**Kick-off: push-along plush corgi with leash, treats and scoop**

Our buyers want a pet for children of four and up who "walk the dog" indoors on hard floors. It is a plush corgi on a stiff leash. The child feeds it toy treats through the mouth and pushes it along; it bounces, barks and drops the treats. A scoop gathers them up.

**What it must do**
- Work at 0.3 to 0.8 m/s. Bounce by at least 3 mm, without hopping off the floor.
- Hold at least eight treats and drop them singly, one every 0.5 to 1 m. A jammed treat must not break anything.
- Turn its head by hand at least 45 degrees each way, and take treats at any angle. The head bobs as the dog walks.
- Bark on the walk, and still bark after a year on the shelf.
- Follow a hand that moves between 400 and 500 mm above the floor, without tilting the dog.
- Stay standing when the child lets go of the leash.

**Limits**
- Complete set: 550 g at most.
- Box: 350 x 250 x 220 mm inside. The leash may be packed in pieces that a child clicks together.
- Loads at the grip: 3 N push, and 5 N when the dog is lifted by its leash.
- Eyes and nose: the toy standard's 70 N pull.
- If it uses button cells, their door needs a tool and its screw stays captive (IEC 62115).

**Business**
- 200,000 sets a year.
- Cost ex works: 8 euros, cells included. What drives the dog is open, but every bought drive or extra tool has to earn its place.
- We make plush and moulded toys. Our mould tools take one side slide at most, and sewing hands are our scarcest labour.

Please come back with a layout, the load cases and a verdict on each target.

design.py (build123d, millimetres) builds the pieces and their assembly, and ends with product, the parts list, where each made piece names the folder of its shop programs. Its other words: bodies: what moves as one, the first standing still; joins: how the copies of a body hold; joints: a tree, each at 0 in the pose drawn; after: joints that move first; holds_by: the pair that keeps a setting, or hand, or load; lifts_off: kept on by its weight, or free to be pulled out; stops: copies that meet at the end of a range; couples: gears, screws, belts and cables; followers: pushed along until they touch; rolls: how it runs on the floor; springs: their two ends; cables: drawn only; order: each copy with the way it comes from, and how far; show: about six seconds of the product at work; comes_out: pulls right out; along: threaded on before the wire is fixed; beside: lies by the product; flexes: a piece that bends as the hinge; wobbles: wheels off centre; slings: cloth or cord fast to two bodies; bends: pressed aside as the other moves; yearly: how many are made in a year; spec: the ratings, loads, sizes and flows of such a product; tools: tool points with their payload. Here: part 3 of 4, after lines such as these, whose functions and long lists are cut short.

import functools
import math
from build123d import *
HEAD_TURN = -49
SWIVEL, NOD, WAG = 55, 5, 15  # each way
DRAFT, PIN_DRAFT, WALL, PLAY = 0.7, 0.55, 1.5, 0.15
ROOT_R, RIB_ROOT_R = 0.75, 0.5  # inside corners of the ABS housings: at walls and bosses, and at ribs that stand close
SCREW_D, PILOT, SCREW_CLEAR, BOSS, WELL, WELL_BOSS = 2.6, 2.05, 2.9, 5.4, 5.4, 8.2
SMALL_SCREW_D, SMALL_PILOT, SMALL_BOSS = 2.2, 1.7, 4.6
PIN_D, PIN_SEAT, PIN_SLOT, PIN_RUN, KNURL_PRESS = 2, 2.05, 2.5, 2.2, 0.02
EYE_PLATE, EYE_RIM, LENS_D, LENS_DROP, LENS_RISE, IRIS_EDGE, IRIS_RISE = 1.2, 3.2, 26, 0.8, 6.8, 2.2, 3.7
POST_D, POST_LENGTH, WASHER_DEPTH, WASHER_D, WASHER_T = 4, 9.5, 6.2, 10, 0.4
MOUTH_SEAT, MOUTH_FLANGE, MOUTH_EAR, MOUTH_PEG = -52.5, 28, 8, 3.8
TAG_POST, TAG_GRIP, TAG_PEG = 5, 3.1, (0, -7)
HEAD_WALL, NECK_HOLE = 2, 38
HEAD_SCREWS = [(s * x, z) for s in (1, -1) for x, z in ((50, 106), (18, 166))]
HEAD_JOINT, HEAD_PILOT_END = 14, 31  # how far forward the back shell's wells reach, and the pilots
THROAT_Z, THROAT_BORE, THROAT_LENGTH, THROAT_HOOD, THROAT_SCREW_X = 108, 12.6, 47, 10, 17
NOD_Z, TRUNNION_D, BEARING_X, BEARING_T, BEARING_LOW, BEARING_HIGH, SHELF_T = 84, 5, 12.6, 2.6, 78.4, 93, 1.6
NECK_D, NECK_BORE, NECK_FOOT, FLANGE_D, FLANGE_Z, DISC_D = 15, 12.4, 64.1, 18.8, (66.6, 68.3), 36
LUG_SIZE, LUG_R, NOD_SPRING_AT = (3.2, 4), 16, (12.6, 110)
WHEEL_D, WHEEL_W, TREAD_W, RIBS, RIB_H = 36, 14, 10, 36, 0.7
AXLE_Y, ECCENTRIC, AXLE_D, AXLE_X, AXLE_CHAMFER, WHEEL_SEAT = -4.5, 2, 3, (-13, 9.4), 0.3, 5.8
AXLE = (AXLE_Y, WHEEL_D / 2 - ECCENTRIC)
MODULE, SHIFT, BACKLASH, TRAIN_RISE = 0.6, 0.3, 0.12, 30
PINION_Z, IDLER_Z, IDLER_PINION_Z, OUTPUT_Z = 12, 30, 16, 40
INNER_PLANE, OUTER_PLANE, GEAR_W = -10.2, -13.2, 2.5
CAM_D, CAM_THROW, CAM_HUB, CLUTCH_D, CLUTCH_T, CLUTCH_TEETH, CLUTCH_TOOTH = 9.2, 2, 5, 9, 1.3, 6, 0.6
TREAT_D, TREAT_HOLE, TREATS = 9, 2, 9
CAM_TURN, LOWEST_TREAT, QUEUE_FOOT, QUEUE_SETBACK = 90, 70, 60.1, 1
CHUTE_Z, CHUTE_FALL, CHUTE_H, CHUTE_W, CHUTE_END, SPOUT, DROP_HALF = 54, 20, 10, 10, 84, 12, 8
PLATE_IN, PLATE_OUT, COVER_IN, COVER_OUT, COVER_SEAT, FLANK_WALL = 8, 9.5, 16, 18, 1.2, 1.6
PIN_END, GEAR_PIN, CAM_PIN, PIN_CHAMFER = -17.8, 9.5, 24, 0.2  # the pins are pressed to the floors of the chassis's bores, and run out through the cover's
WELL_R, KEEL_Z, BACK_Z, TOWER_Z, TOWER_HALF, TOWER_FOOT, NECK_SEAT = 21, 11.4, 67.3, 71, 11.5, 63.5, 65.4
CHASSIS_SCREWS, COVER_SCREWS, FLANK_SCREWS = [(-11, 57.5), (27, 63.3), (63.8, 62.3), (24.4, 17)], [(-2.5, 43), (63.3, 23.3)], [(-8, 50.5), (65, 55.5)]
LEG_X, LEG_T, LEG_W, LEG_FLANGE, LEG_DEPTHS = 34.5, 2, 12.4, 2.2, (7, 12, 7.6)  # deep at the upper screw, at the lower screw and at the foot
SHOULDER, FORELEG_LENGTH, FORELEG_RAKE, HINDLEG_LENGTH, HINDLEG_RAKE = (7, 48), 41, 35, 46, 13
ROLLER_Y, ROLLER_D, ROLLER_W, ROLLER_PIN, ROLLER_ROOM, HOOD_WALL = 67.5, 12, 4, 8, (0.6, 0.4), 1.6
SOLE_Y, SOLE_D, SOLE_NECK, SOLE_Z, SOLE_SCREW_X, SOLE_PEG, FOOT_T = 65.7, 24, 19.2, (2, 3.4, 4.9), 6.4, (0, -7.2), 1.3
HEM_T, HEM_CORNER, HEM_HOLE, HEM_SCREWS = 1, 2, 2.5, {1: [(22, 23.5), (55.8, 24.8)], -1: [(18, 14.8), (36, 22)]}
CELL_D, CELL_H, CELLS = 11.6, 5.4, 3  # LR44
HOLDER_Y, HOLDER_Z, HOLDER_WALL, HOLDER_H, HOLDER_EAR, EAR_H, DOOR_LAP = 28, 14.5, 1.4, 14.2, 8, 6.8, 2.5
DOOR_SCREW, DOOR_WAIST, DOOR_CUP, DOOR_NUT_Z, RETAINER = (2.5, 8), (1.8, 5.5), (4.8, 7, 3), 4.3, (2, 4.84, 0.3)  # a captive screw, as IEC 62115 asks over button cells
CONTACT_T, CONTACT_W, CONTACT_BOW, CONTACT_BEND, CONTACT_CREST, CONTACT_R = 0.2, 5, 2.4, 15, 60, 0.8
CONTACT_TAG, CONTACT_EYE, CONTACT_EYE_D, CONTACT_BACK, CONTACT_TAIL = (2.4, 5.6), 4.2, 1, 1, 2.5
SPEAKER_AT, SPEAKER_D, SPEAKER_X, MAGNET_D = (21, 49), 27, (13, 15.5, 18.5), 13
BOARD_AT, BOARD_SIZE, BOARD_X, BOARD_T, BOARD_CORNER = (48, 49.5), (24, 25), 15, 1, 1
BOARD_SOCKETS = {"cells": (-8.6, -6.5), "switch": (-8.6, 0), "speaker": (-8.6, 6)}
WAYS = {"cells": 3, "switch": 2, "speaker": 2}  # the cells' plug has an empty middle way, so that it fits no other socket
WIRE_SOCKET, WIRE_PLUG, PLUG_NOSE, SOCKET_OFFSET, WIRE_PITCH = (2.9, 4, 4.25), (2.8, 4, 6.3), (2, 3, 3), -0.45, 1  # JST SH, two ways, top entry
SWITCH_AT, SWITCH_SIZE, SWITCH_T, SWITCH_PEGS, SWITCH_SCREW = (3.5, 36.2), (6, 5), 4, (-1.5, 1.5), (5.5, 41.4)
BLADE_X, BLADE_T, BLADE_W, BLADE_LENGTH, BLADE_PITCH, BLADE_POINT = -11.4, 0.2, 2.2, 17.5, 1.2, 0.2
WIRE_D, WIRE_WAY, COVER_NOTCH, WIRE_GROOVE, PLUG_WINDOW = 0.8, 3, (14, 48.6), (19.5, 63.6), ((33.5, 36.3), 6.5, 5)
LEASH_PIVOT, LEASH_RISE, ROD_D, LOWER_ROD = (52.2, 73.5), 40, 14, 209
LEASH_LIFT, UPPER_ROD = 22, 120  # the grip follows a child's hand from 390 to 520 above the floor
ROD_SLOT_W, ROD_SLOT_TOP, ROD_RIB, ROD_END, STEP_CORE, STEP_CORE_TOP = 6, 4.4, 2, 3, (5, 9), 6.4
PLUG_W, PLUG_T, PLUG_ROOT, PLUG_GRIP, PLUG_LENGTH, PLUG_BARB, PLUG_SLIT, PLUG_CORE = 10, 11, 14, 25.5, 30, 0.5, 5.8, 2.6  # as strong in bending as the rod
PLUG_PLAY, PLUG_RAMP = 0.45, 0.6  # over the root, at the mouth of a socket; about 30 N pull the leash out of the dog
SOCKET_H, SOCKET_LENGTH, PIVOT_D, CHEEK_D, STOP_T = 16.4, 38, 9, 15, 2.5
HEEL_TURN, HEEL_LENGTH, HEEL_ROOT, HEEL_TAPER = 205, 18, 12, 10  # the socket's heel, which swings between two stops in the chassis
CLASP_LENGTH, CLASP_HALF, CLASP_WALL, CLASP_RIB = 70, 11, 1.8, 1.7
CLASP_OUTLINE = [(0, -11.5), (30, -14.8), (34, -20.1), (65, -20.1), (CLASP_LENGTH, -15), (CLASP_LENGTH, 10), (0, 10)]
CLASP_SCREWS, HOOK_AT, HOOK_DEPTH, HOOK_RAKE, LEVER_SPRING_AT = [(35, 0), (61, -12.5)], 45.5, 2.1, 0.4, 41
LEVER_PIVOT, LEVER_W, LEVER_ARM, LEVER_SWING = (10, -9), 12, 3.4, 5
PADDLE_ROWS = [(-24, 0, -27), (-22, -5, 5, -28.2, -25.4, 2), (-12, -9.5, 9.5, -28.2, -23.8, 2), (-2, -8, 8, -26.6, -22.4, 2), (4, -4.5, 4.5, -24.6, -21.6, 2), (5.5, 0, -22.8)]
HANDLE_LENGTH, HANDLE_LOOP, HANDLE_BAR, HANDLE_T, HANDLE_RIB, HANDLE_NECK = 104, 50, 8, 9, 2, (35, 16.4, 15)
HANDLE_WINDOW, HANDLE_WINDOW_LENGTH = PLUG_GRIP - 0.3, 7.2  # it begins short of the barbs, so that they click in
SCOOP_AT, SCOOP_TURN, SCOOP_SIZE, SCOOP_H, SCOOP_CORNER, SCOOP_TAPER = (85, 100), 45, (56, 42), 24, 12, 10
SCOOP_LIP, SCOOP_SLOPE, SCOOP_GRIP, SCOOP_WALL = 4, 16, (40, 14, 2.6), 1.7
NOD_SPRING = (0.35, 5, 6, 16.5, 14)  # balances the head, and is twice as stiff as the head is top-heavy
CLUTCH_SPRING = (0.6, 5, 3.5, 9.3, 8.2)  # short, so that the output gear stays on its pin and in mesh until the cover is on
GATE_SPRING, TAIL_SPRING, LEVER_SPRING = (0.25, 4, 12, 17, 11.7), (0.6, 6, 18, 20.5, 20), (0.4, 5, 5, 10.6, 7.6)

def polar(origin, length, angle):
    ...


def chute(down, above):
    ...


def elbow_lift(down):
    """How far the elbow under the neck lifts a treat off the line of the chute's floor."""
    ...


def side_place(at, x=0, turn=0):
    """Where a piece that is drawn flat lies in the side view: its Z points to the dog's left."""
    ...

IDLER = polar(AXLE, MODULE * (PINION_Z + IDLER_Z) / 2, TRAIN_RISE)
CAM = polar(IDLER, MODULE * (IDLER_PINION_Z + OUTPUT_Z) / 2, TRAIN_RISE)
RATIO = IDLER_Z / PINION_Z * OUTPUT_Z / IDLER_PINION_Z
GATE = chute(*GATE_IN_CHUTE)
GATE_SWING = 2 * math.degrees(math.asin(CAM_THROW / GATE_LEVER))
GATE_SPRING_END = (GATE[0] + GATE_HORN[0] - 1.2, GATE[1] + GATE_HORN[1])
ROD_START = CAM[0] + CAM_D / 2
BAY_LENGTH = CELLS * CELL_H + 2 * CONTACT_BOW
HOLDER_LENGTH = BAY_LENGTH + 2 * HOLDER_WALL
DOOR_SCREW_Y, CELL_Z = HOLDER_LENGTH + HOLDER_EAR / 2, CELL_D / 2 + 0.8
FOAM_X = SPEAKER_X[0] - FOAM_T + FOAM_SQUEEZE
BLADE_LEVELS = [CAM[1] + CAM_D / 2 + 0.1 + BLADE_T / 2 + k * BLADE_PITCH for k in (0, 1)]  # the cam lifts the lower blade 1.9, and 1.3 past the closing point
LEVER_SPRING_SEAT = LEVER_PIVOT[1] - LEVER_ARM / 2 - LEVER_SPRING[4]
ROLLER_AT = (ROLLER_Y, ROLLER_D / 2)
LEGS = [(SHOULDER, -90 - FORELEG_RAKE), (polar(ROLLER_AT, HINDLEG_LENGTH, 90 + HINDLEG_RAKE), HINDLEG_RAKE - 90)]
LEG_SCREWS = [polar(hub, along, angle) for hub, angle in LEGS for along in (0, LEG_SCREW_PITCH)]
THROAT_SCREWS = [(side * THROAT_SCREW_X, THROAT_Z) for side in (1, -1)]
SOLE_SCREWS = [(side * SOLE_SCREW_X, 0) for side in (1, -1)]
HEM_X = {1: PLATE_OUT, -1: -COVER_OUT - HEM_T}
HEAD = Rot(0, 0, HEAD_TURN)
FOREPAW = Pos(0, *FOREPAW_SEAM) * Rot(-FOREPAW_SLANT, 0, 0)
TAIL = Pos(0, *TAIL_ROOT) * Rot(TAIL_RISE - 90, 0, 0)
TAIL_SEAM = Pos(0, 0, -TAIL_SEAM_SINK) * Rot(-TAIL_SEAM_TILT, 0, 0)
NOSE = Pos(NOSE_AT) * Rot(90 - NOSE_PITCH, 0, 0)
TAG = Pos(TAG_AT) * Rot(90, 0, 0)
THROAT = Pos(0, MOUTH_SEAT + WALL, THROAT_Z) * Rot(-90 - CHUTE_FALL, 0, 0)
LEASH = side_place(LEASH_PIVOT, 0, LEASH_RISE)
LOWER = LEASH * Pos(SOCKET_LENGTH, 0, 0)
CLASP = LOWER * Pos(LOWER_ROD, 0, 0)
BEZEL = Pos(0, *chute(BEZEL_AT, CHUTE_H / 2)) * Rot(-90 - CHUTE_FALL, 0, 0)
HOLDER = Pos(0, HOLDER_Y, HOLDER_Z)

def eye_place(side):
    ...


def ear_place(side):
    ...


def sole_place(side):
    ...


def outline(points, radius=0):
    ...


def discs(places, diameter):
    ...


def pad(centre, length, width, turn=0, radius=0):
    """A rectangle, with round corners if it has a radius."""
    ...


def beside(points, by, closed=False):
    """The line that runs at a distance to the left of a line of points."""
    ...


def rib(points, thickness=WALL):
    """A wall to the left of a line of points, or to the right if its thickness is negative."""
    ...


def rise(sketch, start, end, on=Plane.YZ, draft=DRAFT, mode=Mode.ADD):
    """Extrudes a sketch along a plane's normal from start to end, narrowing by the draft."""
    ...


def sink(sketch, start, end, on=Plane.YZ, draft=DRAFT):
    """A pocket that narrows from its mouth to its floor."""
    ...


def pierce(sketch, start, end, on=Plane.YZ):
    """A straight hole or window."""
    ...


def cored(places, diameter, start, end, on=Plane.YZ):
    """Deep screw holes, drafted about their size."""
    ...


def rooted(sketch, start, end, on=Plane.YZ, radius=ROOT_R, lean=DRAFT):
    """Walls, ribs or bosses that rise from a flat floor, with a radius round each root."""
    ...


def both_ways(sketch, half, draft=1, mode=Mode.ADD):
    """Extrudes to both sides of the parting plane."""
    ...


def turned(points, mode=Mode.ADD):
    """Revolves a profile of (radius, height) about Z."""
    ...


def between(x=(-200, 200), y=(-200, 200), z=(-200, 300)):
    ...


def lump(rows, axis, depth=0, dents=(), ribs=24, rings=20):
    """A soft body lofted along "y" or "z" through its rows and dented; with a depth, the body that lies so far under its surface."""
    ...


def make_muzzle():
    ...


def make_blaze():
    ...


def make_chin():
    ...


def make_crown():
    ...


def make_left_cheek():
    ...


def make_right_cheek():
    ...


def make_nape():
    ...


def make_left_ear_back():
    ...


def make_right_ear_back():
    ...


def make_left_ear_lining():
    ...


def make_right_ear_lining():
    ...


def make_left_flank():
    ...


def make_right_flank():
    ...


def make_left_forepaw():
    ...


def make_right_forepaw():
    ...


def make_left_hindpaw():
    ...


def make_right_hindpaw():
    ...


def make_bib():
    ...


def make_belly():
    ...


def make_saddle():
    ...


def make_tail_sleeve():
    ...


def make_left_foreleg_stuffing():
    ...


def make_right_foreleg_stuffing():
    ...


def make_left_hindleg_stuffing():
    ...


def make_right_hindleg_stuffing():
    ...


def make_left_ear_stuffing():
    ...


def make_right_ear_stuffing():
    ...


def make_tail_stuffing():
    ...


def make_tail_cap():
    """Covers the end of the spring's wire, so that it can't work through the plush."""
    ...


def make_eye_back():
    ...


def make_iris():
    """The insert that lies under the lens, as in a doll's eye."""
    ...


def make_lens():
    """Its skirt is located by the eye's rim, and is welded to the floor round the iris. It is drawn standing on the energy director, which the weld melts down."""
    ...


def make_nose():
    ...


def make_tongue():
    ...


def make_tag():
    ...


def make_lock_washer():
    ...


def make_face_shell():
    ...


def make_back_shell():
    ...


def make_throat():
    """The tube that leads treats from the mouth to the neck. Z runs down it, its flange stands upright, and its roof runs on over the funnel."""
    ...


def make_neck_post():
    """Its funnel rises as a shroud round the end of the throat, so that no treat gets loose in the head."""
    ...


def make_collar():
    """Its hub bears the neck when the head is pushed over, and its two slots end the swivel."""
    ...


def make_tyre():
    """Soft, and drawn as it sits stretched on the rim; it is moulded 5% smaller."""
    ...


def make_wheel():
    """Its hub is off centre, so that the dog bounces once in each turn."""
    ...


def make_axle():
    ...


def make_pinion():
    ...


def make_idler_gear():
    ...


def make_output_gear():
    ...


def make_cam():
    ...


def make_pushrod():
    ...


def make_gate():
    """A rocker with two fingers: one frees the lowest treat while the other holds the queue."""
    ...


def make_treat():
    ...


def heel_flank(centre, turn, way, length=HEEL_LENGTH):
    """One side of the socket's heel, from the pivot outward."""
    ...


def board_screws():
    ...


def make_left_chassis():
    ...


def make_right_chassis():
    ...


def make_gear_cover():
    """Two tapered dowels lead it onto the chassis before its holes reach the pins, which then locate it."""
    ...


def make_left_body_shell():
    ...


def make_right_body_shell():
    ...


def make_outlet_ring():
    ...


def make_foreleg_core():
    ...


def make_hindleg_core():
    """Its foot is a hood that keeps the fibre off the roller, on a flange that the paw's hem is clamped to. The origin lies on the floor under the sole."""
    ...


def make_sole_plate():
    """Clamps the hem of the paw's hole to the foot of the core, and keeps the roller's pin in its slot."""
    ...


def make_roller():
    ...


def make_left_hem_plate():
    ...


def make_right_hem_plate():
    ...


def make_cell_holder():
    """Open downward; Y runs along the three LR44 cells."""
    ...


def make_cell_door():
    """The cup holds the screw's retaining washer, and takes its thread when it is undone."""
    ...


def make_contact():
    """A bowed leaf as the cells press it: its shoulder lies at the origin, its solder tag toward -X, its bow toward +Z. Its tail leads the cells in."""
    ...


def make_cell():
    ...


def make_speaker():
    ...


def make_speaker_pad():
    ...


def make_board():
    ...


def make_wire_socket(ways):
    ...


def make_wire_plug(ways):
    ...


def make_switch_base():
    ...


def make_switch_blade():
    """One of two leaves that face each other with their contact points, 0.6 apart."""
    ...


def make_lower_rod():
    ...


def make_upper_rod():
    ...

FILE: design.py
def make_leash_socket():
    """It swings on the chassis, so that the hand's height doesn't tilt the dog. X runs up the leash from the pivot."""
    half, origin, window = PLATE_IN - 0.2, (0, 0), SOCKET_LENGTH - PLUG_GRIP
    heel = [*heel_flank(origin, HEEL_TURN, -1), *heel_flank(origin, HEEL_TURN, 1)[::-1]]
    with BuildPart() as part:
        both_ways(discs([origin], SOCKET_H) + pad((SOCKET_LENGTH / 2, 0), SOCKET_LENGTH, SOCKET_H), half, DRAFT)
        levels = part.faces().filter_by(Plane.XY).sort_by(Axis.Z)
        chamfer(levels[0].edges() + levels[-1].edges(), 1)
        with BuildPart() as foot:  # its chamfers, and those of the eye, clear the roots of the stops and of the pivot
            both_ways(outline(heel), half, DRAFT)
            levels = foot.faces().filter_by(Plane.XY).sort_by(Axis.Z)
            chamfer(levels[0].edges() + levels[-1].edges(), RIB_ROOT_R)
        for side in (1, -1):
            sink(outline(beside(heel, STOP_T - 0.3, True)) - discs([origin], SOCKET_H - 1), side * half, side * ROD_RIB / 2, Plane.XY)
            sink(discs([origin], PIVOT_D + 2 * PLAY), side * half, 0, Plane.XY)
            sink(discs([origin], PIVOT_D + 2 * (PLAY + RIB_ROOT_R)), side * half, side * (half - ROOT_R), Plane.XY, 45)
            sink(pad((window - 2.7, 0), 5.6, PLUG_W + 1.7), side * half, 0, Plane.XY)  # the barbs click into this window
        sink(pad(origin, PLUG_W + PLUG_PLAY, PLUG_T + PLUG_PLAY), SOCKET_LENGTH, window - 1, draft=PIN_DRAFT)
        sink(pad(origin, PLUG_W + 1.5, PLUG_T + 1.5), SOCKET_LENGTH, SOCKET_LENGTH - 0.6, draft=40)
    return part.part

def clasp_half(side):
    """A tray with a channel for each rod's plug."""
    floor, top, gap = side * (CLASP_HALF - CLASP_WALL), side * CLASP_HALF, PLUG_W / 2 + 0.1
    with BuildPart() as part:
        rise(outline(CLASP_OUTLINE, 2.5), 0, top, Plane.XY, 1.5)
        chamfer(part.faces().sort_by(Axis.Z)[-1 if side > 0 else 0].edges(), 0.8)
        sink(outline(beside(CLASP_OUTLINE, CLASP_WALL, True), 1.2), 0, floor, Plane.XY, 1.5)
        fillet(part.faces().filter_by(Plane.XY).sort_by(Axis.Z)[1].edges(), ROOT_R)
        for first, last, way in ((1, PLUG_GRIP, 1), (1, PLUG_GRIP, -1), (HOOK_AT - 4, CLASP_LENGTH - 1, 1), (HOOK_AT + 3.5, CLASP_LENGTH - 1, -1)):
            rooted(rib([(first, way * (gap - 0.05)), (last, way * (gap - 0.05))], way * CLASP_RIB), floor, 0, Plane.XY, RIB_ROOT_R)
        for way in (1, -1):  # the ribs run on, lower, past the barbs and the screw
            rooted(rib([(PLUG_GRIP - 1, way * (gap - 0.05)), (HOOK_AT - 3, way * (gap - 0.05))], way * CLASP_RIB), floor, side * (PLUG_T / 2 + 0.1), Plane.XY, RIB_ROOT_R)
        for s, ends in ((PLUG_ROOT - 1.5, [8.6]), (HOOK_AT + 4.7, [8.6, -18.7])):  # where a bent plug bears, the ribs are tied together and to the walls
            rooted(pad((s, 0), CLASP_RIB, 2 * gap + 1), floor, side * (PLUG_T / 2 + 0.1), Plane.XY, RIB_ROOT_R)
            for end in ends:
                start = math.copysign(gap + 1, end)
                rooted(pad((s, (start + end) / 2), CLASP_RIB, abs(end - start)), floor, 0, Plane.XY, RIB_ROOT_R)
        for s in (0, CLASP_LENGTH):
            sink(pad((s, 0), 6, 2 * gap + 0.1), 0, side * (PLUG_T / 2 + 0.1), Plane.XY)
        for way in (1, -1):  # cheeks beside the spring
            rise(pad((LEVER_SPRING_AT + way * (LEVER_SPRING[1] / 2 + 0.8), LEVER_SPRING_SEAT + 0.6), 1.3, 3), floor, 0, Plane.XY)
        rise(discs([LEVER_PIVOT], 6.4), floor, side * (LEVER_W / 2 + 0.25), Plane.XY)
        pierce(discs([LEVER_PIVOT], 3.7), 0, floor, Plane.XY)
        sink(outline([(2.2, -7), (2.2, -20), (14, -20), (14, -7)]), 0, side * (LEVER_W / 2 + 0.25), Plane.XY)  # the lever comes out here
    return part.part


def make_left_clasp():
    with BuildPart() as part:
        add(clasp_half(1))
        rooted(discs(CLASP_SCREWS, BOSS + 0.2), CLASP_HALF - CLASP_WALL, 0, Plane.XY)
        rise(pad(CLASP_SCREWS[0], CLASP_RIB, PLUG_W + 1), CLASP_HALF - CLASP_WALL, PLUG_T / 2 + 0.3, Plane.XY)
        cored(CLASP_SCREWS, PILOT, 0, CLASP_HALF - CLASP_WALL, Plane.XY)
    return part.part


def make_right_clasp():
    with BuildPart() as part:
        add(clasp_half(-1))
        rooted(discs(CLASP_SCREWS, WELL_BOSS - 0.3), CLASP_WALL - CLASP_HALF, 0, Plane.XY)
        rise(pad(CLASP_SCREWS[0], WELL_BOSS - 0.5, PLUG_W + 1), CLASP_WALL - CLASP_HALF, -PLUG_T / 2 - 0.3, Plane.XY)
        sink(discs(CLASP_SCREWS, WELL), -CLASP_HALF, -CLASP_WALL, Plane.XY)
        pierce(discs(CLASP_SCREWS, SCREW_CLEAR), 0, -CLASP_HALF, Plane.XY)
    return part.part


def make_clasp_lever():
    """A thumb paddle outside, and inside a hook that holds the upper rod; the hook is raked, so that a pull doesn't open it."""
    s, n = LEVER_PIVOT
    hook, top, under = HOOK_DEPTH - PLUG_W / 2, n + LEVER_ARM / 2, n - LEVER_ARM / 2
    with BuildPart() as part:
        both_ways(rib([(s - 1.7, n), (5.5, -17), (3.5, -21.5), (-1, -22.8)], LEVER_ARM + 0.2), LEVER_W / 2)
        both_ways(outline([(s, top), (HOOK_AT - 1.6 + HOOK_RAKE, top), (HOOK_AT - 1.6 + HOOK_RAKE, -PLUG_W / 2), (HOOK_AT - 1.6, hook), (HOOK_AT - 0.4, hook),
                           (HOOK_AT + 1.9, hook - 2.4), (HOOK_AT + 1.9, under), (s, under)]), LEVER_W / 2)
        both_ways(discs([LEVER_PIVOT], 4), LEVER_W / 2)
        both_ways(discs([LEVER_PIVOT], 3.5), CLASP_HALF - CLASP_WALL - 0.3, 0)
        rise(discs([(LEVER_SPRING_AT, 0)], LEVER_SPRING[1] - 1.4), -n, 2 - under, Plane.XZ, 5)
        add(Plane((0, 0, 0), (0, 0, 1), (0, 1, 0)).location * lump(PADDLE_ROWS, "y", ribs=20, rings=14))
    return part.part


def make_handle():
    neck, height, width = HANDLE_NECK
    centre = (HANDLE_LENGTH - HANDLE_LOOP / 2, height / 2 - 0.5 - HANDLE_LOOP / 2)

    def drop(inset):
        """A teardrop that hangs back from the leash."""
        point, radius = Vector(14, height / 2 - 0.5), HANDLE_LOOP / 2
        reach = Vector(centre) - point
        spread = math.degrees(math.asin(radius / reach.length))
        apex = tuple(point + reach * (inset / radius))[:2]
        with BuildSketch() as sketch:
            with BuildLine():
                first, last = polar(centre, radius - inset, 90), polar(centre, radius - inset, -90 - 2 * spread)
                Polyline(first, apex, last)
                ThreePointArc(first, polar(centre, radius - inset, 0), last)
            make_face()
        return sketch.sketch

    with BuildPart() as part:
        both_ways(drop(0), HANDLE_T / 2, 2)
        both_ways(pad((neck / 2, 0), neck, height, 0, 1.5), width / 2, 2)
        for side in (1, -1):  # cored from both sides
            sink(drop(HANDLE_RIB) & pad((HANDLE_LENGTH, 0), 2 * (HANDLE_LENGTH - neck - 0.4), 200), side * HANDLE_T / 2, side * HANDLE_RIB / 2, Plane.XY, 2)
        both_ways(drop(HANDLE_BAR - HANDLE_RIB), HANDLE_T / 2, 2)
        for side in (1, -1):
            sink(drop(HANDLE_BAR - 0.3), side * width / 2, 0, Plane.XY, 2)
            sink(pad((HANDLE_WINDOW + HANDLE_WINDOW_LENGTH / 2, 0), HANDLE_WINDOW_LENGTH, PLUG_W + 1.9), side * width / 2, 0, Plane.XY, 1)  # the barbs click into this window
        sink(pad((0, 0), PLUG_W + PLUG_PLAY, PLUG_T + PLUG_PLAY), 0, PLUG_GRIP + 1, Plane.YZ, PIN_DRAFT)
    return part.part


def scoop_rim():
    return Pos(-SCOOP_SIZE[0] / 2, 0, SCOOP_LIP) * Rot(0, -SCOOP_SLOPE, 0)


def scoop_plan(inset):
    return pad((0, 0), SCOOP_SIZE[0] - 2 * inset, SCOOP_SIZE[1] - 2 * inset, 0, SCOOP_CORNER - inset)


def make_scoop():
    """A shovel whose deep end stores the treats."""
    (reach, width, thickness), back = SCOOP_GRIP, SCOOP_SIZE[0] / 2
    with BuildPart() as part:
        rise(scoop_plan(0), SCOOP_H, 0, Plane.XY, SCOOP_TAPER)
        add(scoop_rim() * between(z=(0, 100)), mode=Mode.SUBTRACT)
        with BuildPart():
            rise(pad((back + (reach - width / 2) / 2, 0), reach + width / 2, width, 0, width / 2 - 1), 0, 2 * SCOOP_H, Plane.XY, 0)
            add(scoop_rim() * between(z=(-thickness, 0)), mode=Mode.INTERSECT)
        sink(scoop_plan(SCOOP_WALL), SCOOP_H, SCOOP_WALL, Plane.XY, SCOOP_TAPER)
        pierce(discs([(back + reach - width / 2, 0)], 5), 0, 2 * SCOOP_H, Plane.XY)
    return part.part


# ---------------------------------------------------------------- Springs and standard parts
def coil(sizes):
    wire, outside, _, _, fitted = sizes
    with BuildPart() as part:  # the coils are drawn as a plain tube
        turned([(outside / 2 - wire, 0), (outside / 2, 0), (outside / 2, fitted), (outside / 2 - wire, fitted)])
    return part.part


def make_clutch_spring():
    return coil(CLUTCH_SPRING)


def make_gate_spring():
    return coil(GATE_SPRING)


def make_nod_spring():
    return coil(NOD_SPRING)


def make_tail_spring():
    return coil(TAIL_SPRING)


def make_lever_spring():
    return coil(LEVER_SPRING)


def make_screw(d, length):
    """Thread-forming pan head screw."""
    with BuildPart() as part:  # the cross recess is left off
        turned([(0, -length), (0.1 * d, -length), (d / 2, 0.8 * d - length), (d / 2, 0), (0.95 * d, 0), (0.95 * d, 0.48 * d), (0.63 * d, 0.83 * d), (0, 0.83 * d)])
    return part.part


def make_door_screw():
    (thread, length), (waist, neck) = DOOR_SCREW, DOOR_WAIST
    with BuildPart() as part:  # head as ISO 7045 M2.5; the shank is waisted under the thread's root
        turned([(0, -length), (thread / 2 - 0.3, -length), (thread / 2, 0.3 - length), (thread / 2, -neck), (waist / 2, -neck), (waist / 2, 0), (2.5, 0), (2.5, 0.9), (1.45, 2.1), (0, 2.1)])
    return part.part


def make_retaining_washer():
    bore, outside, thickness = RETAINER
    with BuildPart() as part:  # it is pushed into the door's cup, and springs over the thread; its teeth are drawn as a ring
        turned([(bore / 2, 0), (outside / 2, 0), (outside / 2, thickness), (bore / 2, thickness)])
    return part.part


def make_door_nut():
    with BuildPart() as part:  # ISO 4032 M2.5
        with BuildSketch():
            RegularPolygon(2.5, 6, major_radius=False)
            Circle(1.25, mode=Mode.SUBTRACT)
        extrude(amount=2)
    return part.part


def pin(length):
    with BuildPart() as part:
        rise(discs([(0, 0)], PIN_D), 0, length, Plane.XY, 0)
        chamfer(part.edges().filter_by(GeomType.CIRCLE), PIN_CHAMFER)
    return part.part


def make_gear_pin():
    return pin(GEAR_PIN)  # its knurl, 0.2 over size in the chassis, is drawn plain


def make_cam_pin():
    return pin(CAM_PIN)  # its knurl likewise


def make_roller_pin():
    return pin(ROLLER_PIN)  # ISO 2338


def make_friction_ring():
    with BuildPart() as part:  # O-ring 15 x 1.5, soft and greased; the neck's flange squeezes it by 20%
        Torus(NECK_D / 2 + 0.75, 0.75)
    return part.part


# ---------------------------------------------------------------- Assembly
def from_side(at, x):
    """A screw's place in the side view, driven toward the middle."""
    return side_place(at, x) * Rot(0 if x > 0 else 180, 0, 0)


def along_y(x, y, z):
    return Pos(x, y, z) * Rot(-90, 0, 0)


def contact_place(way):
    y = HOLDER_LENGTH / 2 - way * (BAY_LENGTH / 2 - PLAY)
    return HOLDER * Plane((0, y, HOLDER_H - HOLDER_WALL), (0, 0, -1), (0, way, 0)).location


SIDES = (1, -1)
SPRING_X = INNER_PLANE - GEAR_W
FACE_POSTS = [HEAD * place for place in (eye_place(1), eye_place(-1), NOSE)]
WASHERS = [place * Pos(0, 0, -WASHER_DEPTH) for place in FACE_POSTS] + [TAG * Pos(0, 0, -TAG_GRIP)]
# The last treat lies on the elbow; it is drawn as high as it gets when the gate sets the queue back
QUEUE = [chute(down, TREAT_D / 2 + elbow_lift(down - QUEUE_SETBACK)) for down in (LOWEST_TREAT, *(QUEUE_FOOT - k * TREAT_D for k in range(TREATS - 1)))]
SUPPLY_SOCKET, *WIRE_SOCKETS = [side_place((BOARD_AT[0] + y, BOARD_AT[1] + z), BOARD_X + BOARD_T) for y, z in BOARD_SOCKETS.values()]
SCOOP = Pos(*SCOOP_AT, 0) * Rot(0, 0, SCOOP_TURN)
UPPER = CLASP * Pos(CLASP_LENGTH, 0, 0)

if __name__ == "__main__":
    long_screw, leg_screw, screw = (make_screw(SCREW_D, length) for length in (16, 12, 8))
    small_screw, gear_pin, roller_pin = make_screw(SMALL_SCREW_D, 6.5), make_gear_pin(), make_roller_pin()
    wire_socket, wire_plug = make_wire_socket(WAYS["switch"]), make_wire_plug(WAYS["switch"])
    foreleg_core, hindleg_core, sole_plate, roller, switch_blade = make_foreleg_core(), make_hindleg_core(), make_sole_plate(), make_roller(), make_switch_blade()
    eye_back, iris, lens, lock_washer, contact, cell, treat = make_eye_back(), make_iris(), make_lens(), make_lock_washer(), make_contact(), make_cell(), make_treat()
    assembly = Compound(children=[
        Location() * make_left_chassis(),  # Left chassis-1
        Location() * make_right_chassis(),  # Right chassis-1
        *[from_side(at, -PLATE_OUT) * long_screw for at in CHASSIS_SCREWS],  # Chassis screw
        from_side(LEASH_PIVOT, -CLASP_WALL) * screw,  # Pivot screw-1
        side_place((AXLE_Y, WHEEL_D / 2)) * make_wheel(),  # Wheel-1
        side_place((AXLE_Y, WHEEL_D / 2)) * make_tyre(),  # Tyre-1
        side_place(AXLE) * make_axle(),  # Axle-1
        side_place(AXLE, 0, TRAIN_RISE) * make_pinion(),  # Pinion-1
        side_place(IDLER, 0, TRAIN_RISE) * make_idler_gear(),  # Idler gear-1
        side_place(CAM, 0, TRAIN_RISE) * make_output_gear(),  # Output gear-1
        side_place(CAM, 0, CAM_TURN) * make_cam(),  # Cam-1
        side_place(CAM, -CLUTCH_SPRING[4]) * make_clutch_spring(),  # Clutch spring-1
        side_place((ROD_START, CAM[1])) * make_pushrod(),  # Pushrod-1
        side_place(GATE) * make_gate(),  # Gate-1
        along_y(SPRING_X, GATE_SPRING_END[0] - GATE_SPRING[4], GATE_SPRING_END[1]) * make_gate_spring(),  # Gate spring-1
        *[side_place(at, PIN_END) * gear_pin for at in (IDLER, GATE)],  # Gear pin
        side_place(CAM, PIN_END) * make_cam_pin(),  # Cam pin-1
        Location() * make_switch_base(),  # Leaf switch-1
        *[Pos(BLADE_X, SWITCH_AT[0] + SWITCH_SIZE[0] / 2, z) * Rot(0, 180 * k, 0) * switch_blade for k, z in enumerate(BLADE_LEVELS)],  # Switch blade
        from_side(SWITCH_SCREW, -PLATE_OUT - WALL) * small_screw,  # Switch screw-1
        Location() * make_gear_cover(),  # Gear cover-1
        *[from_side(at, -PLATE_OUT - COVER_SEAT) * long_screw for at in COVER_SCREWS],  # Cover screw
        HOLDER * make_cell_holder(),  # Cell holder-1
        *[contact_place(way) * contact for way in SIDES],  # Contact
        *[HOLDER * along_y(0, HOLDER_WALL + CONTACT_BOW + k * CELL_H, CELL_Z) * cell for k in range(CELLS)],  # Cell
        HOLDER * make_cell_door(),  # Cell door-1
        HOLDER * Pos(0, DOOR_SCREW_Y, DOOR_NUT_Z) * make_door_nut(),  # Door nut-1
        HOLDER * Pos(0, DOOR_SCREW_Y, 0) * make_retaining_washer(),  # Retaining washer-1
        HOLDER * Pos(0, DOOR_SCREW_Y, -WALL) * Rot(180, 0, 0) * make_door_screw(),  # Door screw-1
        side_place(BOARD_AT, BOARD_X) * make_board(),  # Sound board-1
        SUPPLY_SOCKET * make_wire_socket(WAYS["cells"]),  # Supply socket-1
        SUPPLY_SOCKET * make_wire_plug(WAYS["cells"]),  # Supply plug-1
        *[place * wire_socket for place in WIRE_SOCKETS],  # Wire socket
        *[place * wire_plug for place in WIRE_SOCKETS],  # Wire plug
        *[from_side(at, BOARD_X + BOARD_T) * small_screw for at in board_screws()],  # Board screw
        side_place(SPEAKER_AT, FOAM_X) * make_speaker_pad(),  # Speaker pad-1
        side_place(SPEAKER_AT) * make_speaker(),  # Speaker-1
        Location() * make_left_body_shell(),  # Left body shell-1
        Location() * make_right_body_shell(),  # Right body shell-1
        *[from_side(at, side * (PLATE_OUT + WALL)) * screw for side in SIDES for at in FLANK_SCREWS],  # Shell screw
        *[side_place(SHOULDER, side * LEG_X, LEGS[0][1]) * foreleg_core for side in SIDES],  # Foreleg core
        *[sole_place(side) * hindleg_core for side in SIDES],  # Hindleg core
        *[from_side(at, side * (LEG_X + LEG_T / 2)) * leg_screw for side in SIDES for at in LEG_SCREWS],  # Leg screw
        *[side_place(ROLLER_AT, side * LEG_X) * roller for side in SIDES],  # Roller
        *[side_place(ROLLER_AT, side * LEG_X - ROLLER_PIN / 2) * roller_pin for side in SIDES],  # Roller pin
        *[sole_place(side) * sole_plate for side in SIDES],  # Sole plate
        *[sole_place(side) * Pos(*at, SOLE_Z[2] - 1) * Rot(180, 0, 0) * small_screw for side in SIDES for at in SOLE_SCREWS],  # Sole screw
        side_place((0, 0), HEM_X[1]) * make_left_hem_plate(),  # Left hem plate-1
        side_place((0, 0), HEM_X[-1]) * make_right_hem_plate(),  # Right hem plate-1
        *[from_side(at, HEM_X[side] + HEM_T * (side > 0)) * small_screw for side in SIDES for at in HEM_SCREWS[side]],  # Hem screw
        BEZEL * make_outlet_ring(),  # Outlet ring-1
        Location() * make_left_foreleg_stuffing(),  # Left foreleg stuffing-1
        Location() * make_right_foreleg_stuffing(),  # Right foreleg stuffing-1
        Location() * make_left_hindleg_stuffing(),  # Left hindleg stuffing-1
        Location() * make_right_hindleg_stuffing(),  # Right hindleg stuffing-1
        FOREPAW * make_left_flank(),  # Left flank-1
        FOREPAW * make_right_flank(),  # Right flank-1
        FOREPAW * make_left_forepaw(),  # Left forepaw-1
        FOREPAW * make_right_forepaw(),  # Right forepaw-1
        Location() * make_left_hindpaw(),  # Left hindpaw-1
        Location() * make_right_hindpaw(),  # Right hindpaw-1
        Location() * make_bib(),  # Bib-1
        Location() * make_belly(),  # Belly-1
        Location() * make_saddle(),  # Saddle-1
        TAG * make_tag(),  # Tag-1
        TAIL * Pos(0, 0, -TAIL_SPRING[4] / 2) * make_tail_spring(),  # Tail spring-1
        TAIL * make_tail_stuffing(),  # Tail stuffing-1
        TAIL * Pos(0, 0, TAIL_SPRING[4] / 2) * make_tail_cap(),  # Tail cap-1
        TAIL * TAIL_SEAM * make_tail_sleeve(),  # Tail sleeve-1
        Location() * make_collar(),  # Collar-1
        Pos(0, 0, (NECK_SEAT + FLANGE_Z[0]) / 2) * make_friction_ring(),  # Friction ring-1
        HEAD * make_neck_post(),  # Neck post-1
        HEAD * along_y(0, *NOD_SPRING_AT) * make_nod_spring(),  # Nod spring-1
        HEAD * make_face_shell(),  # Face shell-1
        HEAD * make_back_shell(),  # Back shell-1
        *[HEAD * along_y(x, 1 + HEAD_WALL - HEAD_JOINT, z) * long_screw for x, z in HEAD_SCREWS],  # Head screw
        HEAD * make_tongue(),  # Tongue-1
        HEAD * THROAT * make_throat(),  # Throat-1
        *[HEAD * along_y(x, MOUTH_SEAT + 2 * WALL, z) * small_screw for x, z in THROAT_SCREWS],  # Throat screw
        *[place * eye_back for place in FACE_POSTS[:2]],  # Eye back
        *[place * iris for place in FACE_POSTS[:2]],  # Iris
        *[place * Pos(0, -LENS_DROP, 0) * lens for place in FACE_POSTS[:2]],  # Lens
        HEAD * NOSE * make_nose(),  # Nose-1
        *[place * lock_washer for place in WASHERS],  # Lock washer
        HEAD * make_muzzle(),  # Muzzle-1
        HEAD * make_blaze(),  # Blaze-1
        HEAD * make_chin(),  # Chin-1
        HEAD * make_crown(),  # Crown-1
        HEAD * make_left_cheek(),  # Left cheek-1
        HEAD * make_right_cheek(),  # Right cheek-1
        HEAD * make_nape(),  # Nape-1
        HEAD * ear_place(1) * make_left_ear_back(),  # Left ear back-1
        HEAD * ear_place(-1) * make_right_ear_back(),  # Right ear back-1
        HEAD * ear_place(1) * make_left_ear_lining(),  # Left ear lining-1
        HEAD * ear_place(-1) * make_right_ear_lining(),  # Right ear lining-1
        HEAD * ear_place(1) * make_left_ear_stuffing(),  # Left ear stuffing-1
        HEAD * ear_place(-1) * make_right_ear_stuffing(),  # Right ear stuffing-1
        LEASH * make_leash_socket(),  # Leash socket-1
        LOWER * make_lower_rod(),  # Lower rod-1
        CLASP * make_left_clasp(),  # Left clasp-1
        CLASP * make_right_clasp(),  # Right clasp-1
        *[CLASP * Pos(*at, -CLASP_WALL) * Rot(180, 0, 0) * screw for at in CLASP_SCREWS],  # Clasp screw
        CLASP * make_clasp_lever(),  # Clasp lever-1
        CLASP * along_y(LEVER_SPRING_AT, LEVER_SPRING_SEAT, 0) * make_lever_spring(),  # Lever spring-1
        UPPER * make_upper_rod(),  # Upper rod-1
        UPPER * Pos(UPPER_ROD, 0, 0) * make_handle(),  # Handle-1
        SCOOP * make_scoop(),  # Scoop-1
        *[side_place(at) * treat for at in QUEUE],  # Treat
    ])


# ---------------------------------------------------------------- Product
TAN, WHITE, LILAC, NATURAL, BLACK = "#eba263 fabric", "#f3f1ee fabric", "#a999e8 plastic", "#e9e7dc plastic", "#111111 plastic"
MADE = [  # material, finish, pieces
    ("fabric", TAN, ["Chin", "Left cheek", "Right cheek", "Nape", "Left ear back", "Right ear back", "Left flank", "Right flank", "Saddle", "Tail sleeve"]),
    ("fabric", WHITE, ["Muzzle", "Blaze", "Crown", "Left ear lining", "Right ear lining", "Left forepaw", "Right forepaw", "Left hindpaw", "Right hindpaw", "Bib", "Belly"]),
    ("ABS", NATURAL, ["Left chassis", "Right chassis", "Gear cover", "Left body shell", "Right body shell", "Foreleg core", "Hindleg core", "Sole plate",
                      "Cell holder", "Cell door", "Face shell", "Wheel"]),
    ("ABS", LILAC, ["Collar", "Leash socket", "Left clasp", "Right clasp", "Clasp lever"]),
    ("ABS", "#eba263 plastic", ["Outlet ring"]),
    ("ABS", BLACK, ["Eye back", "Back shell"]),
    ("ABS", "#14c4cf plastic", ["Iris"]),
    ("acrylic", "clear", ["Lens"]),
    ("PVC", BLACK, ["Nose"]),
    ("TPE", "#f7587c plastic", ["Tongue"]),
    ("TPE", "black rubber", ["Tyre"]),
    ("PP", "#4a0d10 plastic", ["Throat"]),
    ("PP", LILAC, ["Lower rod", "Upper rod", "Handle", "Tag", "Scoop"]),
    ("PP", "#8a5a32 plastic", ["Treat"]),
    ("PP", NATURAL, ["Left hem plate", "Right hem plate", "Tail cap"]),
    ("acetal (POM)", "white plastic", ["Pinion", "Output gear", "Cam", "Gate", "Roller"]),
    ("acetal (POM)", BLACK, ["Neck post"]),
    ("PA6", NATURAL, ["Idler gear", "Pushrod"]),
    ("cold-heading steel C10C", "zinc steel", ["Axle", "Gear pin", "Cam pin"]),
    ("spring steel", "spring steel", ["Clutch spring", "Gate spring", "Nod spring", "Tail spring", "Lever spring"]),
    ("stainless spring steel 301", "nickel", ["Contact"]),
    ("FR4", "green", ["Sound board"]),
]
BOUGHT = {
    "TAPPING 2.6x16": ["Chassis screw", "Cover screw", "Head screw"], "TAPPING 2.6x12": ["Leg screw"], "TAPPING 2.6x8": ["Shell screw", "Clasp screw", "Pivot screw"],
    "TAPPING 2.2x6.5": ["Throat screw", "Board screw", "Switch screw", "Sole screw", "Hem screw"],
    "ISO4032 M2.5": ["Door nut"], "ISO2338 2x8": ["Roller pin"], "ORING 15x1.5": ["Friction ring"],
}
HANDS = ("Left", "Right")
STUFFING = {"Tail stuffing": 0.1} | {f"{hand} {name} stuffing": grams for hand in HANDS for name, grams in (("foreleg", 1.2), ("hindleg", 1.2), ("ear", 0.6))}  # grams
pieces = {name: {"folder": name.lower().replace(" ", "_"), "material": material, "finish": finish} for material, finish, names in MADE for name in names}
pieces |= {name: {"bought": part} for part, names in BOUGHT.items() for name in names}
pieces |= {name: {"bought": "polyester fibre fill", "material": "foam", "finish": "white fabric", "grams": grams} for name, grams in STUFFING.items()}
pieces |= {
    "Cell": {"bought": "LR44 alkaline button cell 1.5 V", "material": "steel", "finish": "nickel", "grams": 2},
    "Speaker": {"bought": "speaker 27 mm 16 ohm 0.5 W", "material": "steel", "finish": "zinc steel", "grams": 5},
    "Speaker pad": {"bought": "self-adhesive foam pad 8 x 2", "material": "foam", "finish": "black rubber", "grams": 0.02},
    "Leaf switch": {"bought": "leaf switch, normally open, 12 V 0.1 A", "material": "PA6", "finish": "black plastic", "grams": 0.3},
    "Switch blade": {"bought": "leaf switch, normally open, 12 V 0.1 A", "material": "phosphor bronze", "finish": "phosphor bronze", "grams": 0.07, "flexible": True},
    "Lock washer": {"bought": "push-on lock washer for a 4 mm post", "material": "spring steel", "finish": "zinc steel", "grams": 0.25},
    "Door screw": {"bought": "captive pan head screw M2.5 x 8, waisted", "material": "steel", "finish": "zinc steel", "grams": 0.45,
                   "threads": [{"male": True, "d": DOOR_SCREW[0], "pitch": 0.45, "from": [0, 0, -DOOR_WAIST[1]], "to": [0, 0, -DOOR_SCREW[1]]}]},
    "Retaining washer": {"bought": "retaining washer for an M2.5 captive screw", "material": "spring steel", "finish": "zinc steel", "grams": 0.03, "flexible": True},
    "Supply socket": {"bought": "JST BM03B-SRSS-TB socket, 3 ways, 1 A", "material": "PA6", "finish": NATURAL, "grams": 0.08},
    "Supply plug": {"bought": "JST SHR-03V-S plug, 3 ways, 1 A", "material": "PA6", "finish": NATURAL, "grams": 0.05},
    "Wire socket": {"bought": "JST BM02B-SRSS-TB socket, 2 ways, 1 A", "material": "PA6", "finish": NATURAL, "grams": 0.06},
    "Wire plug": {"bought": "JST SHR-02V-S plug, 2 ways, 1 A", "material": "PA6", "finish": NATURAL, "grams": 0.04},
}
pieces["Contact"]["flexible"] = pieces["Tyre"]["flexible"] = True


def copies(name, count):
    return [f"{name}-{k + 1}" for k in range(count)]


def one(*names):
    return [f"{name}-1" for name in names]


def point(place, *at):
    return list((place * Pos(*at)).position)


def way(place, *direction):
    return list((place * Pos(*direction)).position - place.position)


def put(names, direction, travel):
    return {"put": [names] if isinstance(names, str) else names, "from": list(direction), "travel": travel}


def fed(name, at):
    """A treat's way, from its place back up the chute, the neck and the throat, and out over the tongue."""
    slope, lip = math.tan(math.radians(CHUTE_FALL)), MOUTH_SEAT + WALL
    spots = [(0, *at), (0, 0, at[1] + at[0] * (slope if at[0] > 0 else -1 / slope)), (0, 0, THROAT_Z + lip * slope), point(HEAD, 0, lip, THROAT_Z + 0.6), point(HEAD, 0, lip - 35, THROAT_Z + 0.6)]
    return {"put": [name], "path": [list(Vector(b) - Vector(a)) for a, b in zip(spots, spots[1:]) if a != b]}

def plugged(name, pin):
    """The end of a lead: out between speaker and board, and back into its plug."""
    y, z = BOARD_AT[0] + BOARD_SOCKETS[name][0] + SOCKET_OFFSET, BOARD_AT[1] + BOARD_SOCKETS[name][1] + (pin - 0.5) * (WAYS[name] - 1) * WIRE_PITCH
    top = BOARD_X + BOARD_T + WIRE_PLUG[2]
    return [((BOARD_X + 2, BOARD_AT[0] - BOARD_SIZE[0] / 2 - WIRE_D, z), X), ((top, y - 6 * WIRE_D, z), X), ((top, y, z), RIGHT)]


def wire(colour, *through):
    return {"d": WIRE_D, "finish": colour + " plastic", "through": [["frame", list(at), list(heading)] for at, heading in through]}


X, Y, Z = (1, 0, 0), (0, 1, 0), (0, 0, 1)
LEFT, RIGHT, FRONT, UP, DOWN = X, (-1, 0, 0), (0, -1, 0), Z, (0, 0, -1)
FACE, NAPE, ACROSS, UP_LEASH = way(HEAD, 0, -1, 0), way(HEAD, 0, 1, 0), way(HEAD, 1, 0, 0), way(LEASH, 1, 0, 0)
DOWN_CHUTE, DROPS = way(BEZEL, *Z), [(z - TREAT_D / 2) / math.sin(math.radians(CHUTE_FALL)) for _, z in QUEUE]
DROP = DROPS[0]
GATE_OPEN = (180 - CAM_TURN) * RATIO  # degrees of the wheel
SEAMS = [("Muzzle", "Blaze"), ("Muzzle", "Chin"), ("Blaze", "Crown"), ("Crown", "Nape"), ("Tail sleeve", "Saddle"),
         ("Belly", "Left flank"), ("Belly", "Bib"), ("Belly", "Left hem plate"), ("Right flank", "Right hem plate")]
GLUED_HEMS = [("Chin", "Face shell"), ("Nape", "Back shell")]  # hot melt, round the neck, the leash's hole and the outlet
for hand in HANDS:
    SEAMS += [(f"{hand} cheek", other) for other in ("Muzzle", "Blaze", "Chin", "Crown", "Nape", f"{hand} ear lining")]
    SEAMS += [(f"{hand} flank", other) for other in ("Bib", "Saddle", f"{hand} forepaw", f"{hand} hindpaw")]
    SEAMS += [(f"{hand} ear back", other) for other in (f"{hand} ear lining", f"{hand} cheek", "Nape")]
    GLUED_HEMS += [(f"{hand} cheek", "Face shell"), *[(hem, f"{hand} body shell") for hem in (f"{hand} flank", "Bib", "Saddle")]]
TAG_Y = [HOLDER_Y + HOLDER_LENGTH / 2 + side * (BAY_LENGTH / 2 - PLAY - CONTACT_T / 2) for side in (-1, 1)]
TAG_Z = HOLDER_Z + HOLDER_H - HOLDER_WALL + CONTACT_EYE
GAP_X, TREAT_NAMES = (PLATE_OUT + BOARD_X) / 2 - 0.4, copies("Treat", TREATS)
SOCKET_NAMES, PLUG_NAMES = (one(f"Supply {kind}") + copies(f"Wire {kind}", 2) for kind in ("socket", "plug"))

product = {
    "name": "Push-along plush corgi with leash, treats and scoop",
    "yearly": 200000,
    "pieces": pieces,
    "bodies": {
        "frame": one("Left chassis"),
        "wheel": one("Wheel", "Tyre", "Axle", "Pinion"),
        "idler": one("Idler gear"),
        "cam": one("Output gear", "Cam"),
        "pushrod": one("Pushrod"),
        "gate": one("Gate"),
        "left roller": ["Roller-1"],
        "right roller": ["Roller-2"],
        "neck": one("Neck post", "Nod spring"),
        "head": one("Face shell", "Back shell", "Tongue", "Throat", "Nose", "Muzzle", "Blaze", "Chin", "Crown", "Nape",
                    *[f"{hand} {name}" for hand in HANDS for name in ("cheek", "ear back", "ear lining", "ear stuffing")])
        + copies("Head screw", 4) + copies("Throat screw", 2) + copies("Eye back", 2) + copies("Iris", 2) + copies("Lens", 2) + copies("Lock washer", 3),
        "tail": one("Tail sleeve", "Tail stuffing", "Tail cap", "Tail spring"),
        "leash": one("Leash socket", "Lower rod", "Left clasp", "Right clasp", "Lever spring") + copies("Clasp screw", 2),
        "lever": one("Clasp lever"),
        "upper leash": one("Upper rod", "Handle"),
        **{f"treat {k + 1}": [name] for k, name in enumerate(TREAT_NAMES)},
    },
    "joins": [[*one(a, b), "sew"] for a, b in SEAMS] + [[*one(a, b), "glue"] for a, b in GLUED_HEMS] + [
        [*one("Wheel", "Axle"), "press"], [*one("Pinion", "Axle"), "press"],
        [*one("Tyre", "Wheel"), "snap"],  # stretched over the rim's ridge
        [*one("Tail cap", "Tail spring"), "press"],
        [*one("Cam pin", "Left chassis"), "press"], *[[name, "Right chassis-1", "press"] for name in copies("Gear pin", 2)],
        [*one("Retaining washer", "Cell door"), "press"],
        *[[socket, "Sound board-1", "solder"] for socket in SOCKET_NAMES], *[[*pair, "press"] for pair in zip(PLUG_NAMES, SOCKET_NAMES)],
        [*one("Speaker pad", "Left chassis"), "glue"],  # self-adhesive
        *[[*one("Outlet ring", f"{hand} chassis"), "snap"] for hand in HANDS],
        [*one("Lower rod", "Leash socket"), "snap"], [*one("Handle", "Upper rod"), "snap"],
        *[[f"Lens-{k}", f"Eye back-{k}", "weld"] for k in (1, 2)],  # ultrasonically
        *[[f"Lock washer-{k + 1}", post, "press"] for k, post in enumerate(["Eye back-1", "Eye back-2", "Nose-1", "Tag-1"])],
    ],
    "joints": [
        {"name": "wheel", "type": "hinge", "on": "frame", "moves": "wheel", "at": [0, *AXLE], "axis": X, "after": {"drop": DROP}},  # the lowest treat has left before the gate shuts again
        {"name": "idler", "type": "hinge", "on": "frame", "moves": "idler", "at": [INNER_PLANE, *IDLER], "axis": X},
        {"name": "cam", "type": "hinge", "on": "frame", "moves": "cam", "at": [INNER_PLANE, *CAM], "axis": X},
        {"name": "pushrod", "type": "slide", "on": "frame", "moves": "pushrod", "at": [INNER_PLANE, ROD_START, CAM[1]], "axis": Y, "range": [-CAM_THROW, CAM_THROW]},
        {"name": "gate", "type": "hinge", "on": "frame", "moves": "gate", "at": [INNER_PLANE, *GATE], "axis": X, "range": [-GATE_SWING / 2, GATE_SWING / 2]},
        *[{"name": f"{hand} roller", "type": "hinge", "on": "frame", "moves": f"{hand} roller", "at": [side * LEG_X, *ROLLER_AT], "axis": X}
          for hand, side in zip(("left", "right"), SIDES)],
        {"name": "swivel", "type": "hinge", "on": "frame", "moves": "neck", "at": [0, 0, TOWER_Z], "axis": Z, "range": [-SWIVEL - HEAD_TURN, SWIVEL - HEAD_TURN],
         "holds_by": one("Friction ring", "Neck post")},
        {"name": "nod", "type": "hinge", "on": "neck", "moves": "head", "at": [0, 0, NOD_Z], "axis": ACROSS, "range": [-NOD, NOD]},
        {"name": "wag", "type": "hinge", "on": "frame", "moves": "tail", "at": point(TAIL, 0, 0, -2), "axis": way(TAIL, 0, 1, 0), "range": [-WAG, WAG], "flexes": "Tail spring-1"},
        {"name": "leash", "type": "hinge", "on": "frame", "moves": "leash", "at": [0, *LEASH_PIVOT], "axis": X, "range": [0, LEASH_LIFT], "holds_by": "hand"},
        {"name": "lever", "type": "hinge", "on": "leash", "moves": "lever", "at": point(CLASP, *LEVER_PIVOT, 0), "axis": RIGHT, "range": [0, LEVER_SWING]},
        {"name": "unplug", "type": "slide", "on": "leash", "moves": "upper leash", "at": point(UPPER, 0, 0, 0), "axis": UP_LEASH, "range": [0, PLUG_LENGTH + 4],
         "comes_out": True, "after": {"lever": LEVER_SWING}, "holds_by": "hand"},  # the hook holds it until the lever is pressed, and then the hand does
        {"name": "drop", "type": "slide", "on": "frame", "moves": "treat 1", "at": [0, *QUEUE[0]], "axis": DOWN_CHUTE, "range": [0, DROP],
         "comes_out": True, "lifts_off": True, "after": {"wheel": GATE_OPEN}, "holds_by": one("Treat", "Gate")},
        # When the gate has shut again, the queue rolls down by one treat; so each in its turn reaches the gate, and comes out
        *[{"name": f"advance {k + 1}", "type": "slide", "on": "frame", "moves": f"treat {k + 1}", "at": [0, *QUEUE[k]], "axis": DOWN_CHUTE, "range": [-QUEUE_SETBACK, DROPS[k]],
           "comes_out": True, "lifts_off": True} for k in range(1, TREATS)],
    ],
    "stops": [
        *[{"joint": "swivel", "at": side * SWIVEL - HEAD_TURN, "between": one("Neck post", "Collar")} for side in SIDES],
        {"joint": "nod", "at": NOD, "between": one("Face shell", "Neck post")},
        {"joint": "nod", "at": -NOD, "between": one("Back shell", "Neck post")},
        *[{"joint": "leash", "at": at, "between": one("Leash socket", "Left chassis")} for at in (0, LEASH_LIFT)],
        {"joint": "lever", "at": 0, "between": one("Clasp lever", "Upper rod")},
        {"joint": "unplug", "at": 0, "between": one("Upper rod", "Left clasp")},
    ],
    "couples": [
        {"follows": "idler", "drive": "wheel", "ratio": -PINION_Z / IDLER_Z, "between": one("Idler gear", "Pinion")},
        {"follows": "cam", "drive": "idler", "ratio": -IDLER_PINION_Z / OUTPUT_Z, "between": one("Output gear", "Idler gear")},
    ],
    "followers": [
        {"joint": "pushrod", "between": one("Pushrod", "Cam"), "toward": -1},
        {"joint": "gate", "between": one("Gate", "Pushrod"), "toward": -1},
        *[{"joint": f"advance {k + 1}", "between": [TREAT_NAMES[k], TREAT_NAMES[k - 1], *one("Gate") * (k == 1)], "toward": 1} for k in range(1, TREATS)],
    ],
    "slings": [["Tail sleeve-1", "frame", "tail"]],
    "bends": [[blade, "Cam-1"] for blade in copies("Switch blade", 2)],
    "rolls": {"along": FRONT, "wheels": [["wheel", "Tyre-1"], ["left roller", "Roller-1"], ["right roller", "Roller-2"]], "driven_by": "wheel", "wobbles": True},
    "springs": [
        {"copy": "Clutch spring-1", "from": ["cam", [-CLUTCH_SPRING[4], *CAM]], "to": ["frame", [0, *CAM]]},
        {"copy": "Gate spring-1", "from": ["frame", [SPRING_X, GATE_SPRING_END[0] - GATE_SPRING[4], GATE_SPRING_END[1]]], "to": ["gate", [SPRING_X, *GATE_SPRING_END]]},
        {"copy": "Nod spring-1", "from": ["neck", point(HEAD, 0, *NOD_SPRING_AT)], "to": ["head", point(HEAD, 0, NOD_SPRING_AT[0] + NOD_SPRING[4], NOD_SPRING_AT[1])]},
        {"copy": "Lever spring-1", "from": ["leash", point(CLASP, LEVER_SPRING_AT, LEVER_SPRING_SEAT, 0)],
         "to": ["lever", point(CLASP, LEVER_SPRING_AT, LEVER_SPRING_SEAT + LEVER_SPRING[4], 0)]},
    ],
    # One rail: 4.5 V from three LR44 cells, by the red and black wires to the three-way J1, then through the 200 mA resettable fuse F1 and the reverse diode D2.
    # It takes about 65 mA while it barks (160 mA peak) and 2 uA asleep. The voice chip U1 drives the speaker through Q1 and the white wires from J3,
    # and reads the leaf switch by the yellow wires at J2. Holder, switch and speaker each come with their two leads and a keyed plug, tested before they go in;
    # the switch's leads are laid in an open notch of the gear cover and a groove over the back.
    "cables": [
        *[wire(colour, ((0, TAG_Y[pin], TAG_Z), (0, 1 - 2 * pin, 0.3)), ((PLATE_IN, PLUG_WINDOW[0][0] + (pin - 0.5) * WIRE_PITCH, PLUG_WINDOW[0][1]), X), *plugged("cells", pin))
          for pin, colour in enumerate(("red", "black"))],
        *[wire("yellow", ((BLADE_X, SWITCH_AT[0] - SWITCH_SIZE[0] / 2 - 1.5, BLADE_LEVELS[pin]), RIGHT), ((1.3 - COVER_IN, SWITCH_SCREW[0], SWITCH_AT[1] + 2 + shift), (0, 1, 0.6)),
               ((-PLATE_OUT - 1, COVER_NOTCH[0] - shift, COVER_NOTCH[1]), UP), *[((side * PLATE_OUT, WIRE_GROOVE[0] - shift, WIRE_GROOVE[1] + WIRE_D), X) for side in (-1, 1)],
               ((GAP_X, SPEAKER_AT[0] + 9, SPEAKER_AT[1] + 3.5 + shift), (0, 1, -1)), *plugged("switch", pin))
          for pin, shift in enumerate((-WIRE_PITCH / 2, WIRE_PITCH / 2))],
        *[wire("white", ((SPEAKER_X[1], *polar(SPEAKER_AT, 9.5, 40 + 20 * pin)), RIGHT), *plugged("speaker", pin)) for pin in (0, 1)],
    ],
    "order": [
        put("Left chassis-1", UP, 80),
        {"group": "wheel", "steps": [{"put": ["Axle-1"]}, put("Wheel-1", LEFT, 20), put("Tyre-1", LEFT, 20)]},
        put("@wheel", RIGHT, 25),
        {"group": "holder", "steps": [{"put": ["Cell holder-1"]}, put(copies("Contact", 2), DOWN, 20), put("Door nut-1", UP, 15)]},
        put("@holder", RIGHT, 20),
        {"group": "neck", "steps": [{"put": ["Neck post-1"]}, put("Collar-1", DOWN, 12), put("Friction ring-1", DOWN, 8)]},
        put("@neck", RIGHT, 35),
        put(one("Leash socket", "Tail spring"), RIGHT, 20),
        put("Right chassis-1", RIGHT, 30),
        put(copies("Chassis screw", 4) + one("Pivot screw"), RIGHT, 20),
        put(copies("Gear pin", 2) + one("Cam pin", "Pinion"), RIGHT, 26),
        put(one("Clutch spring", "Idler gear", "Pushrod"), RIGHT, 20),
        fed(TREAT_NAMES[0], QUEUE[0]),
        put(one("Cam", "Gate"), RIGHT, 22),
        put(one("Leaf switch") + copies("Switch blade", 2), RIGHT, 10), put("Switch screw-1", RIGHT, 10),
        put(one("Output gear", "Gate spring"), RIGHT, 10),
        put("Gear cover-1", RIGHT, 12),
        put(copies("Cover screw", 2), RIGHT, 24),
        {"group": "board", "steps": [{"put": ["Sound board-1"]}, put(SOCKET_NAMES, LEFT, 5)]},
        put("Speaker pad-1", LEFT, 10), put("@board", LEFT, 10), put("Speaker-1", LEFT, 10),
        put(copies("Board screw", 2) + PLUG_NAMES, LEFT, 8),
        put("Left body shell-1", LEFT, 20), put("Right body shell-1", RIGHT, 20),
        put(["Shell screw-1", "Shell screw-2"], LEFT, 30), put(["Shell screw-3", "Shell screw-4"], RIGHT, 30),
        put("Outlet ring-1", DOWN_CHUTE, 10),
        put("Belly-1", DOWN, 30), put("Left hem plate-1", DOWN, 20), put(["Hem screw-1", "Hem screw-2"], LEFT, 10),
        *[step for k, (hand, side) in enumerate(zip(HANDS, (LEFT, RIGHT)), 1) for step in (
            put([f"Foreleg core-{k}", f"Hindleg core-{k}"], side, 12), put(copies("Leg screw", 4 * k)[-4:], side, 15),
            put(one(f"{hand} foreleg stuffing", f"{hand} hindleg stuffing"), DOWN, 60), put(f"{hand} flank-1", side, 60),
            put(f"{hand} forepaw-1", way(FOREPAW, *DOWN), 40), put(f"{hand} hindpaw-1", DOWN, 20),
            {"group": f"roller {k}", "steps": [{"put": [f"Roller-{k}"]}, put(f"Roller pin-{k}", side, 8)]},
            put(f"@roller {k}", DOWN, 12), put(f"Sole plate-{k}", DOWN, 8), put(copies("Sole screw", 2 * k)[-2:], DOWN, 10))],
        put("Right hem plate-1", DOWN, 30), put(["Hem screw-3", "Hem screw-4"], RIGHT, 10),
        {"group": "bib", "steps": [{"put": ["Bib-1"]}, put("Tag-1", FRONT, 10), put("Lock washer-4", Y, 10)]},
        put("@bib", FRONT, 20), put("Saddle-1", (0, 1, 1), 50),
        *[put(name, way(TAIL, *Z), 20) for name in one("Tail cap", "Tail stuffing", "Tail sleeve")],
        *[{"group": f"eye {k}", "steps": [{"put": [f"Eye back-{k}"]}, *[put(f"{name}-{k}", way(FACE_POSTS[k - 1], *Z), 6) for name in ("Iris", "Lens")]]}
          for k in (1, 2)],
        {"group": "face", "steps": [
            {"put": ["Face shell-1"]}, put("Tongue-1", NAPE, 90), put("Throat-1", NAPE, 60), put(copies("Throat screw", 2), NAPE, 60),
            put(one("Left cheek", "Right cheek"), FACE, 70), put(one("Blaze", "Chin"), FACE, 70), put("Crown-1", UP, 20), put("Muzzle-1", FACE, 40),
            *[put(name, way(place, *Z), 15) for name, place in zip(("@eye 1", "@eye 2", "Nose-1"), FACE_POSTS)],
            *[put(f"Lock washer-{k + 1}", way(place, *DOWN), 10) for k, place in enumerate(FACE_POSTS)]]},
        put("@face", FACE, 80), put("Nod spring-1", NAPE, 10), {"put": ["Back shell-1"], "path": [way(HEAD, 0, HEAD_JOINT + 3, 0), way(HEAD, 0, 30, 30)]},
        put(copies("Head screw", 4), NAPE, 60), put("Nape-1", NAPE, 55),
        *[step for hand, side in zip(HANDS, SIDES) for step in (
            {"group": f"{hand} ear", "steps": [{"put": [f"{hand} ear back-1"]}, put(f"{hand} ear lining-1", way(HEAD * ear_place(side), *FRONT), 20),
                                                 put(f"{hand} ear stuffing-1", way(HEAD * ear_place(side), *DOWN), 55)]},
            put(f"@{hand} ear", way(HEAD * ear_place(side), *Z), 20))],
        *[put(name, DOWN, 20) for name in copies("Cell", CELLS)],
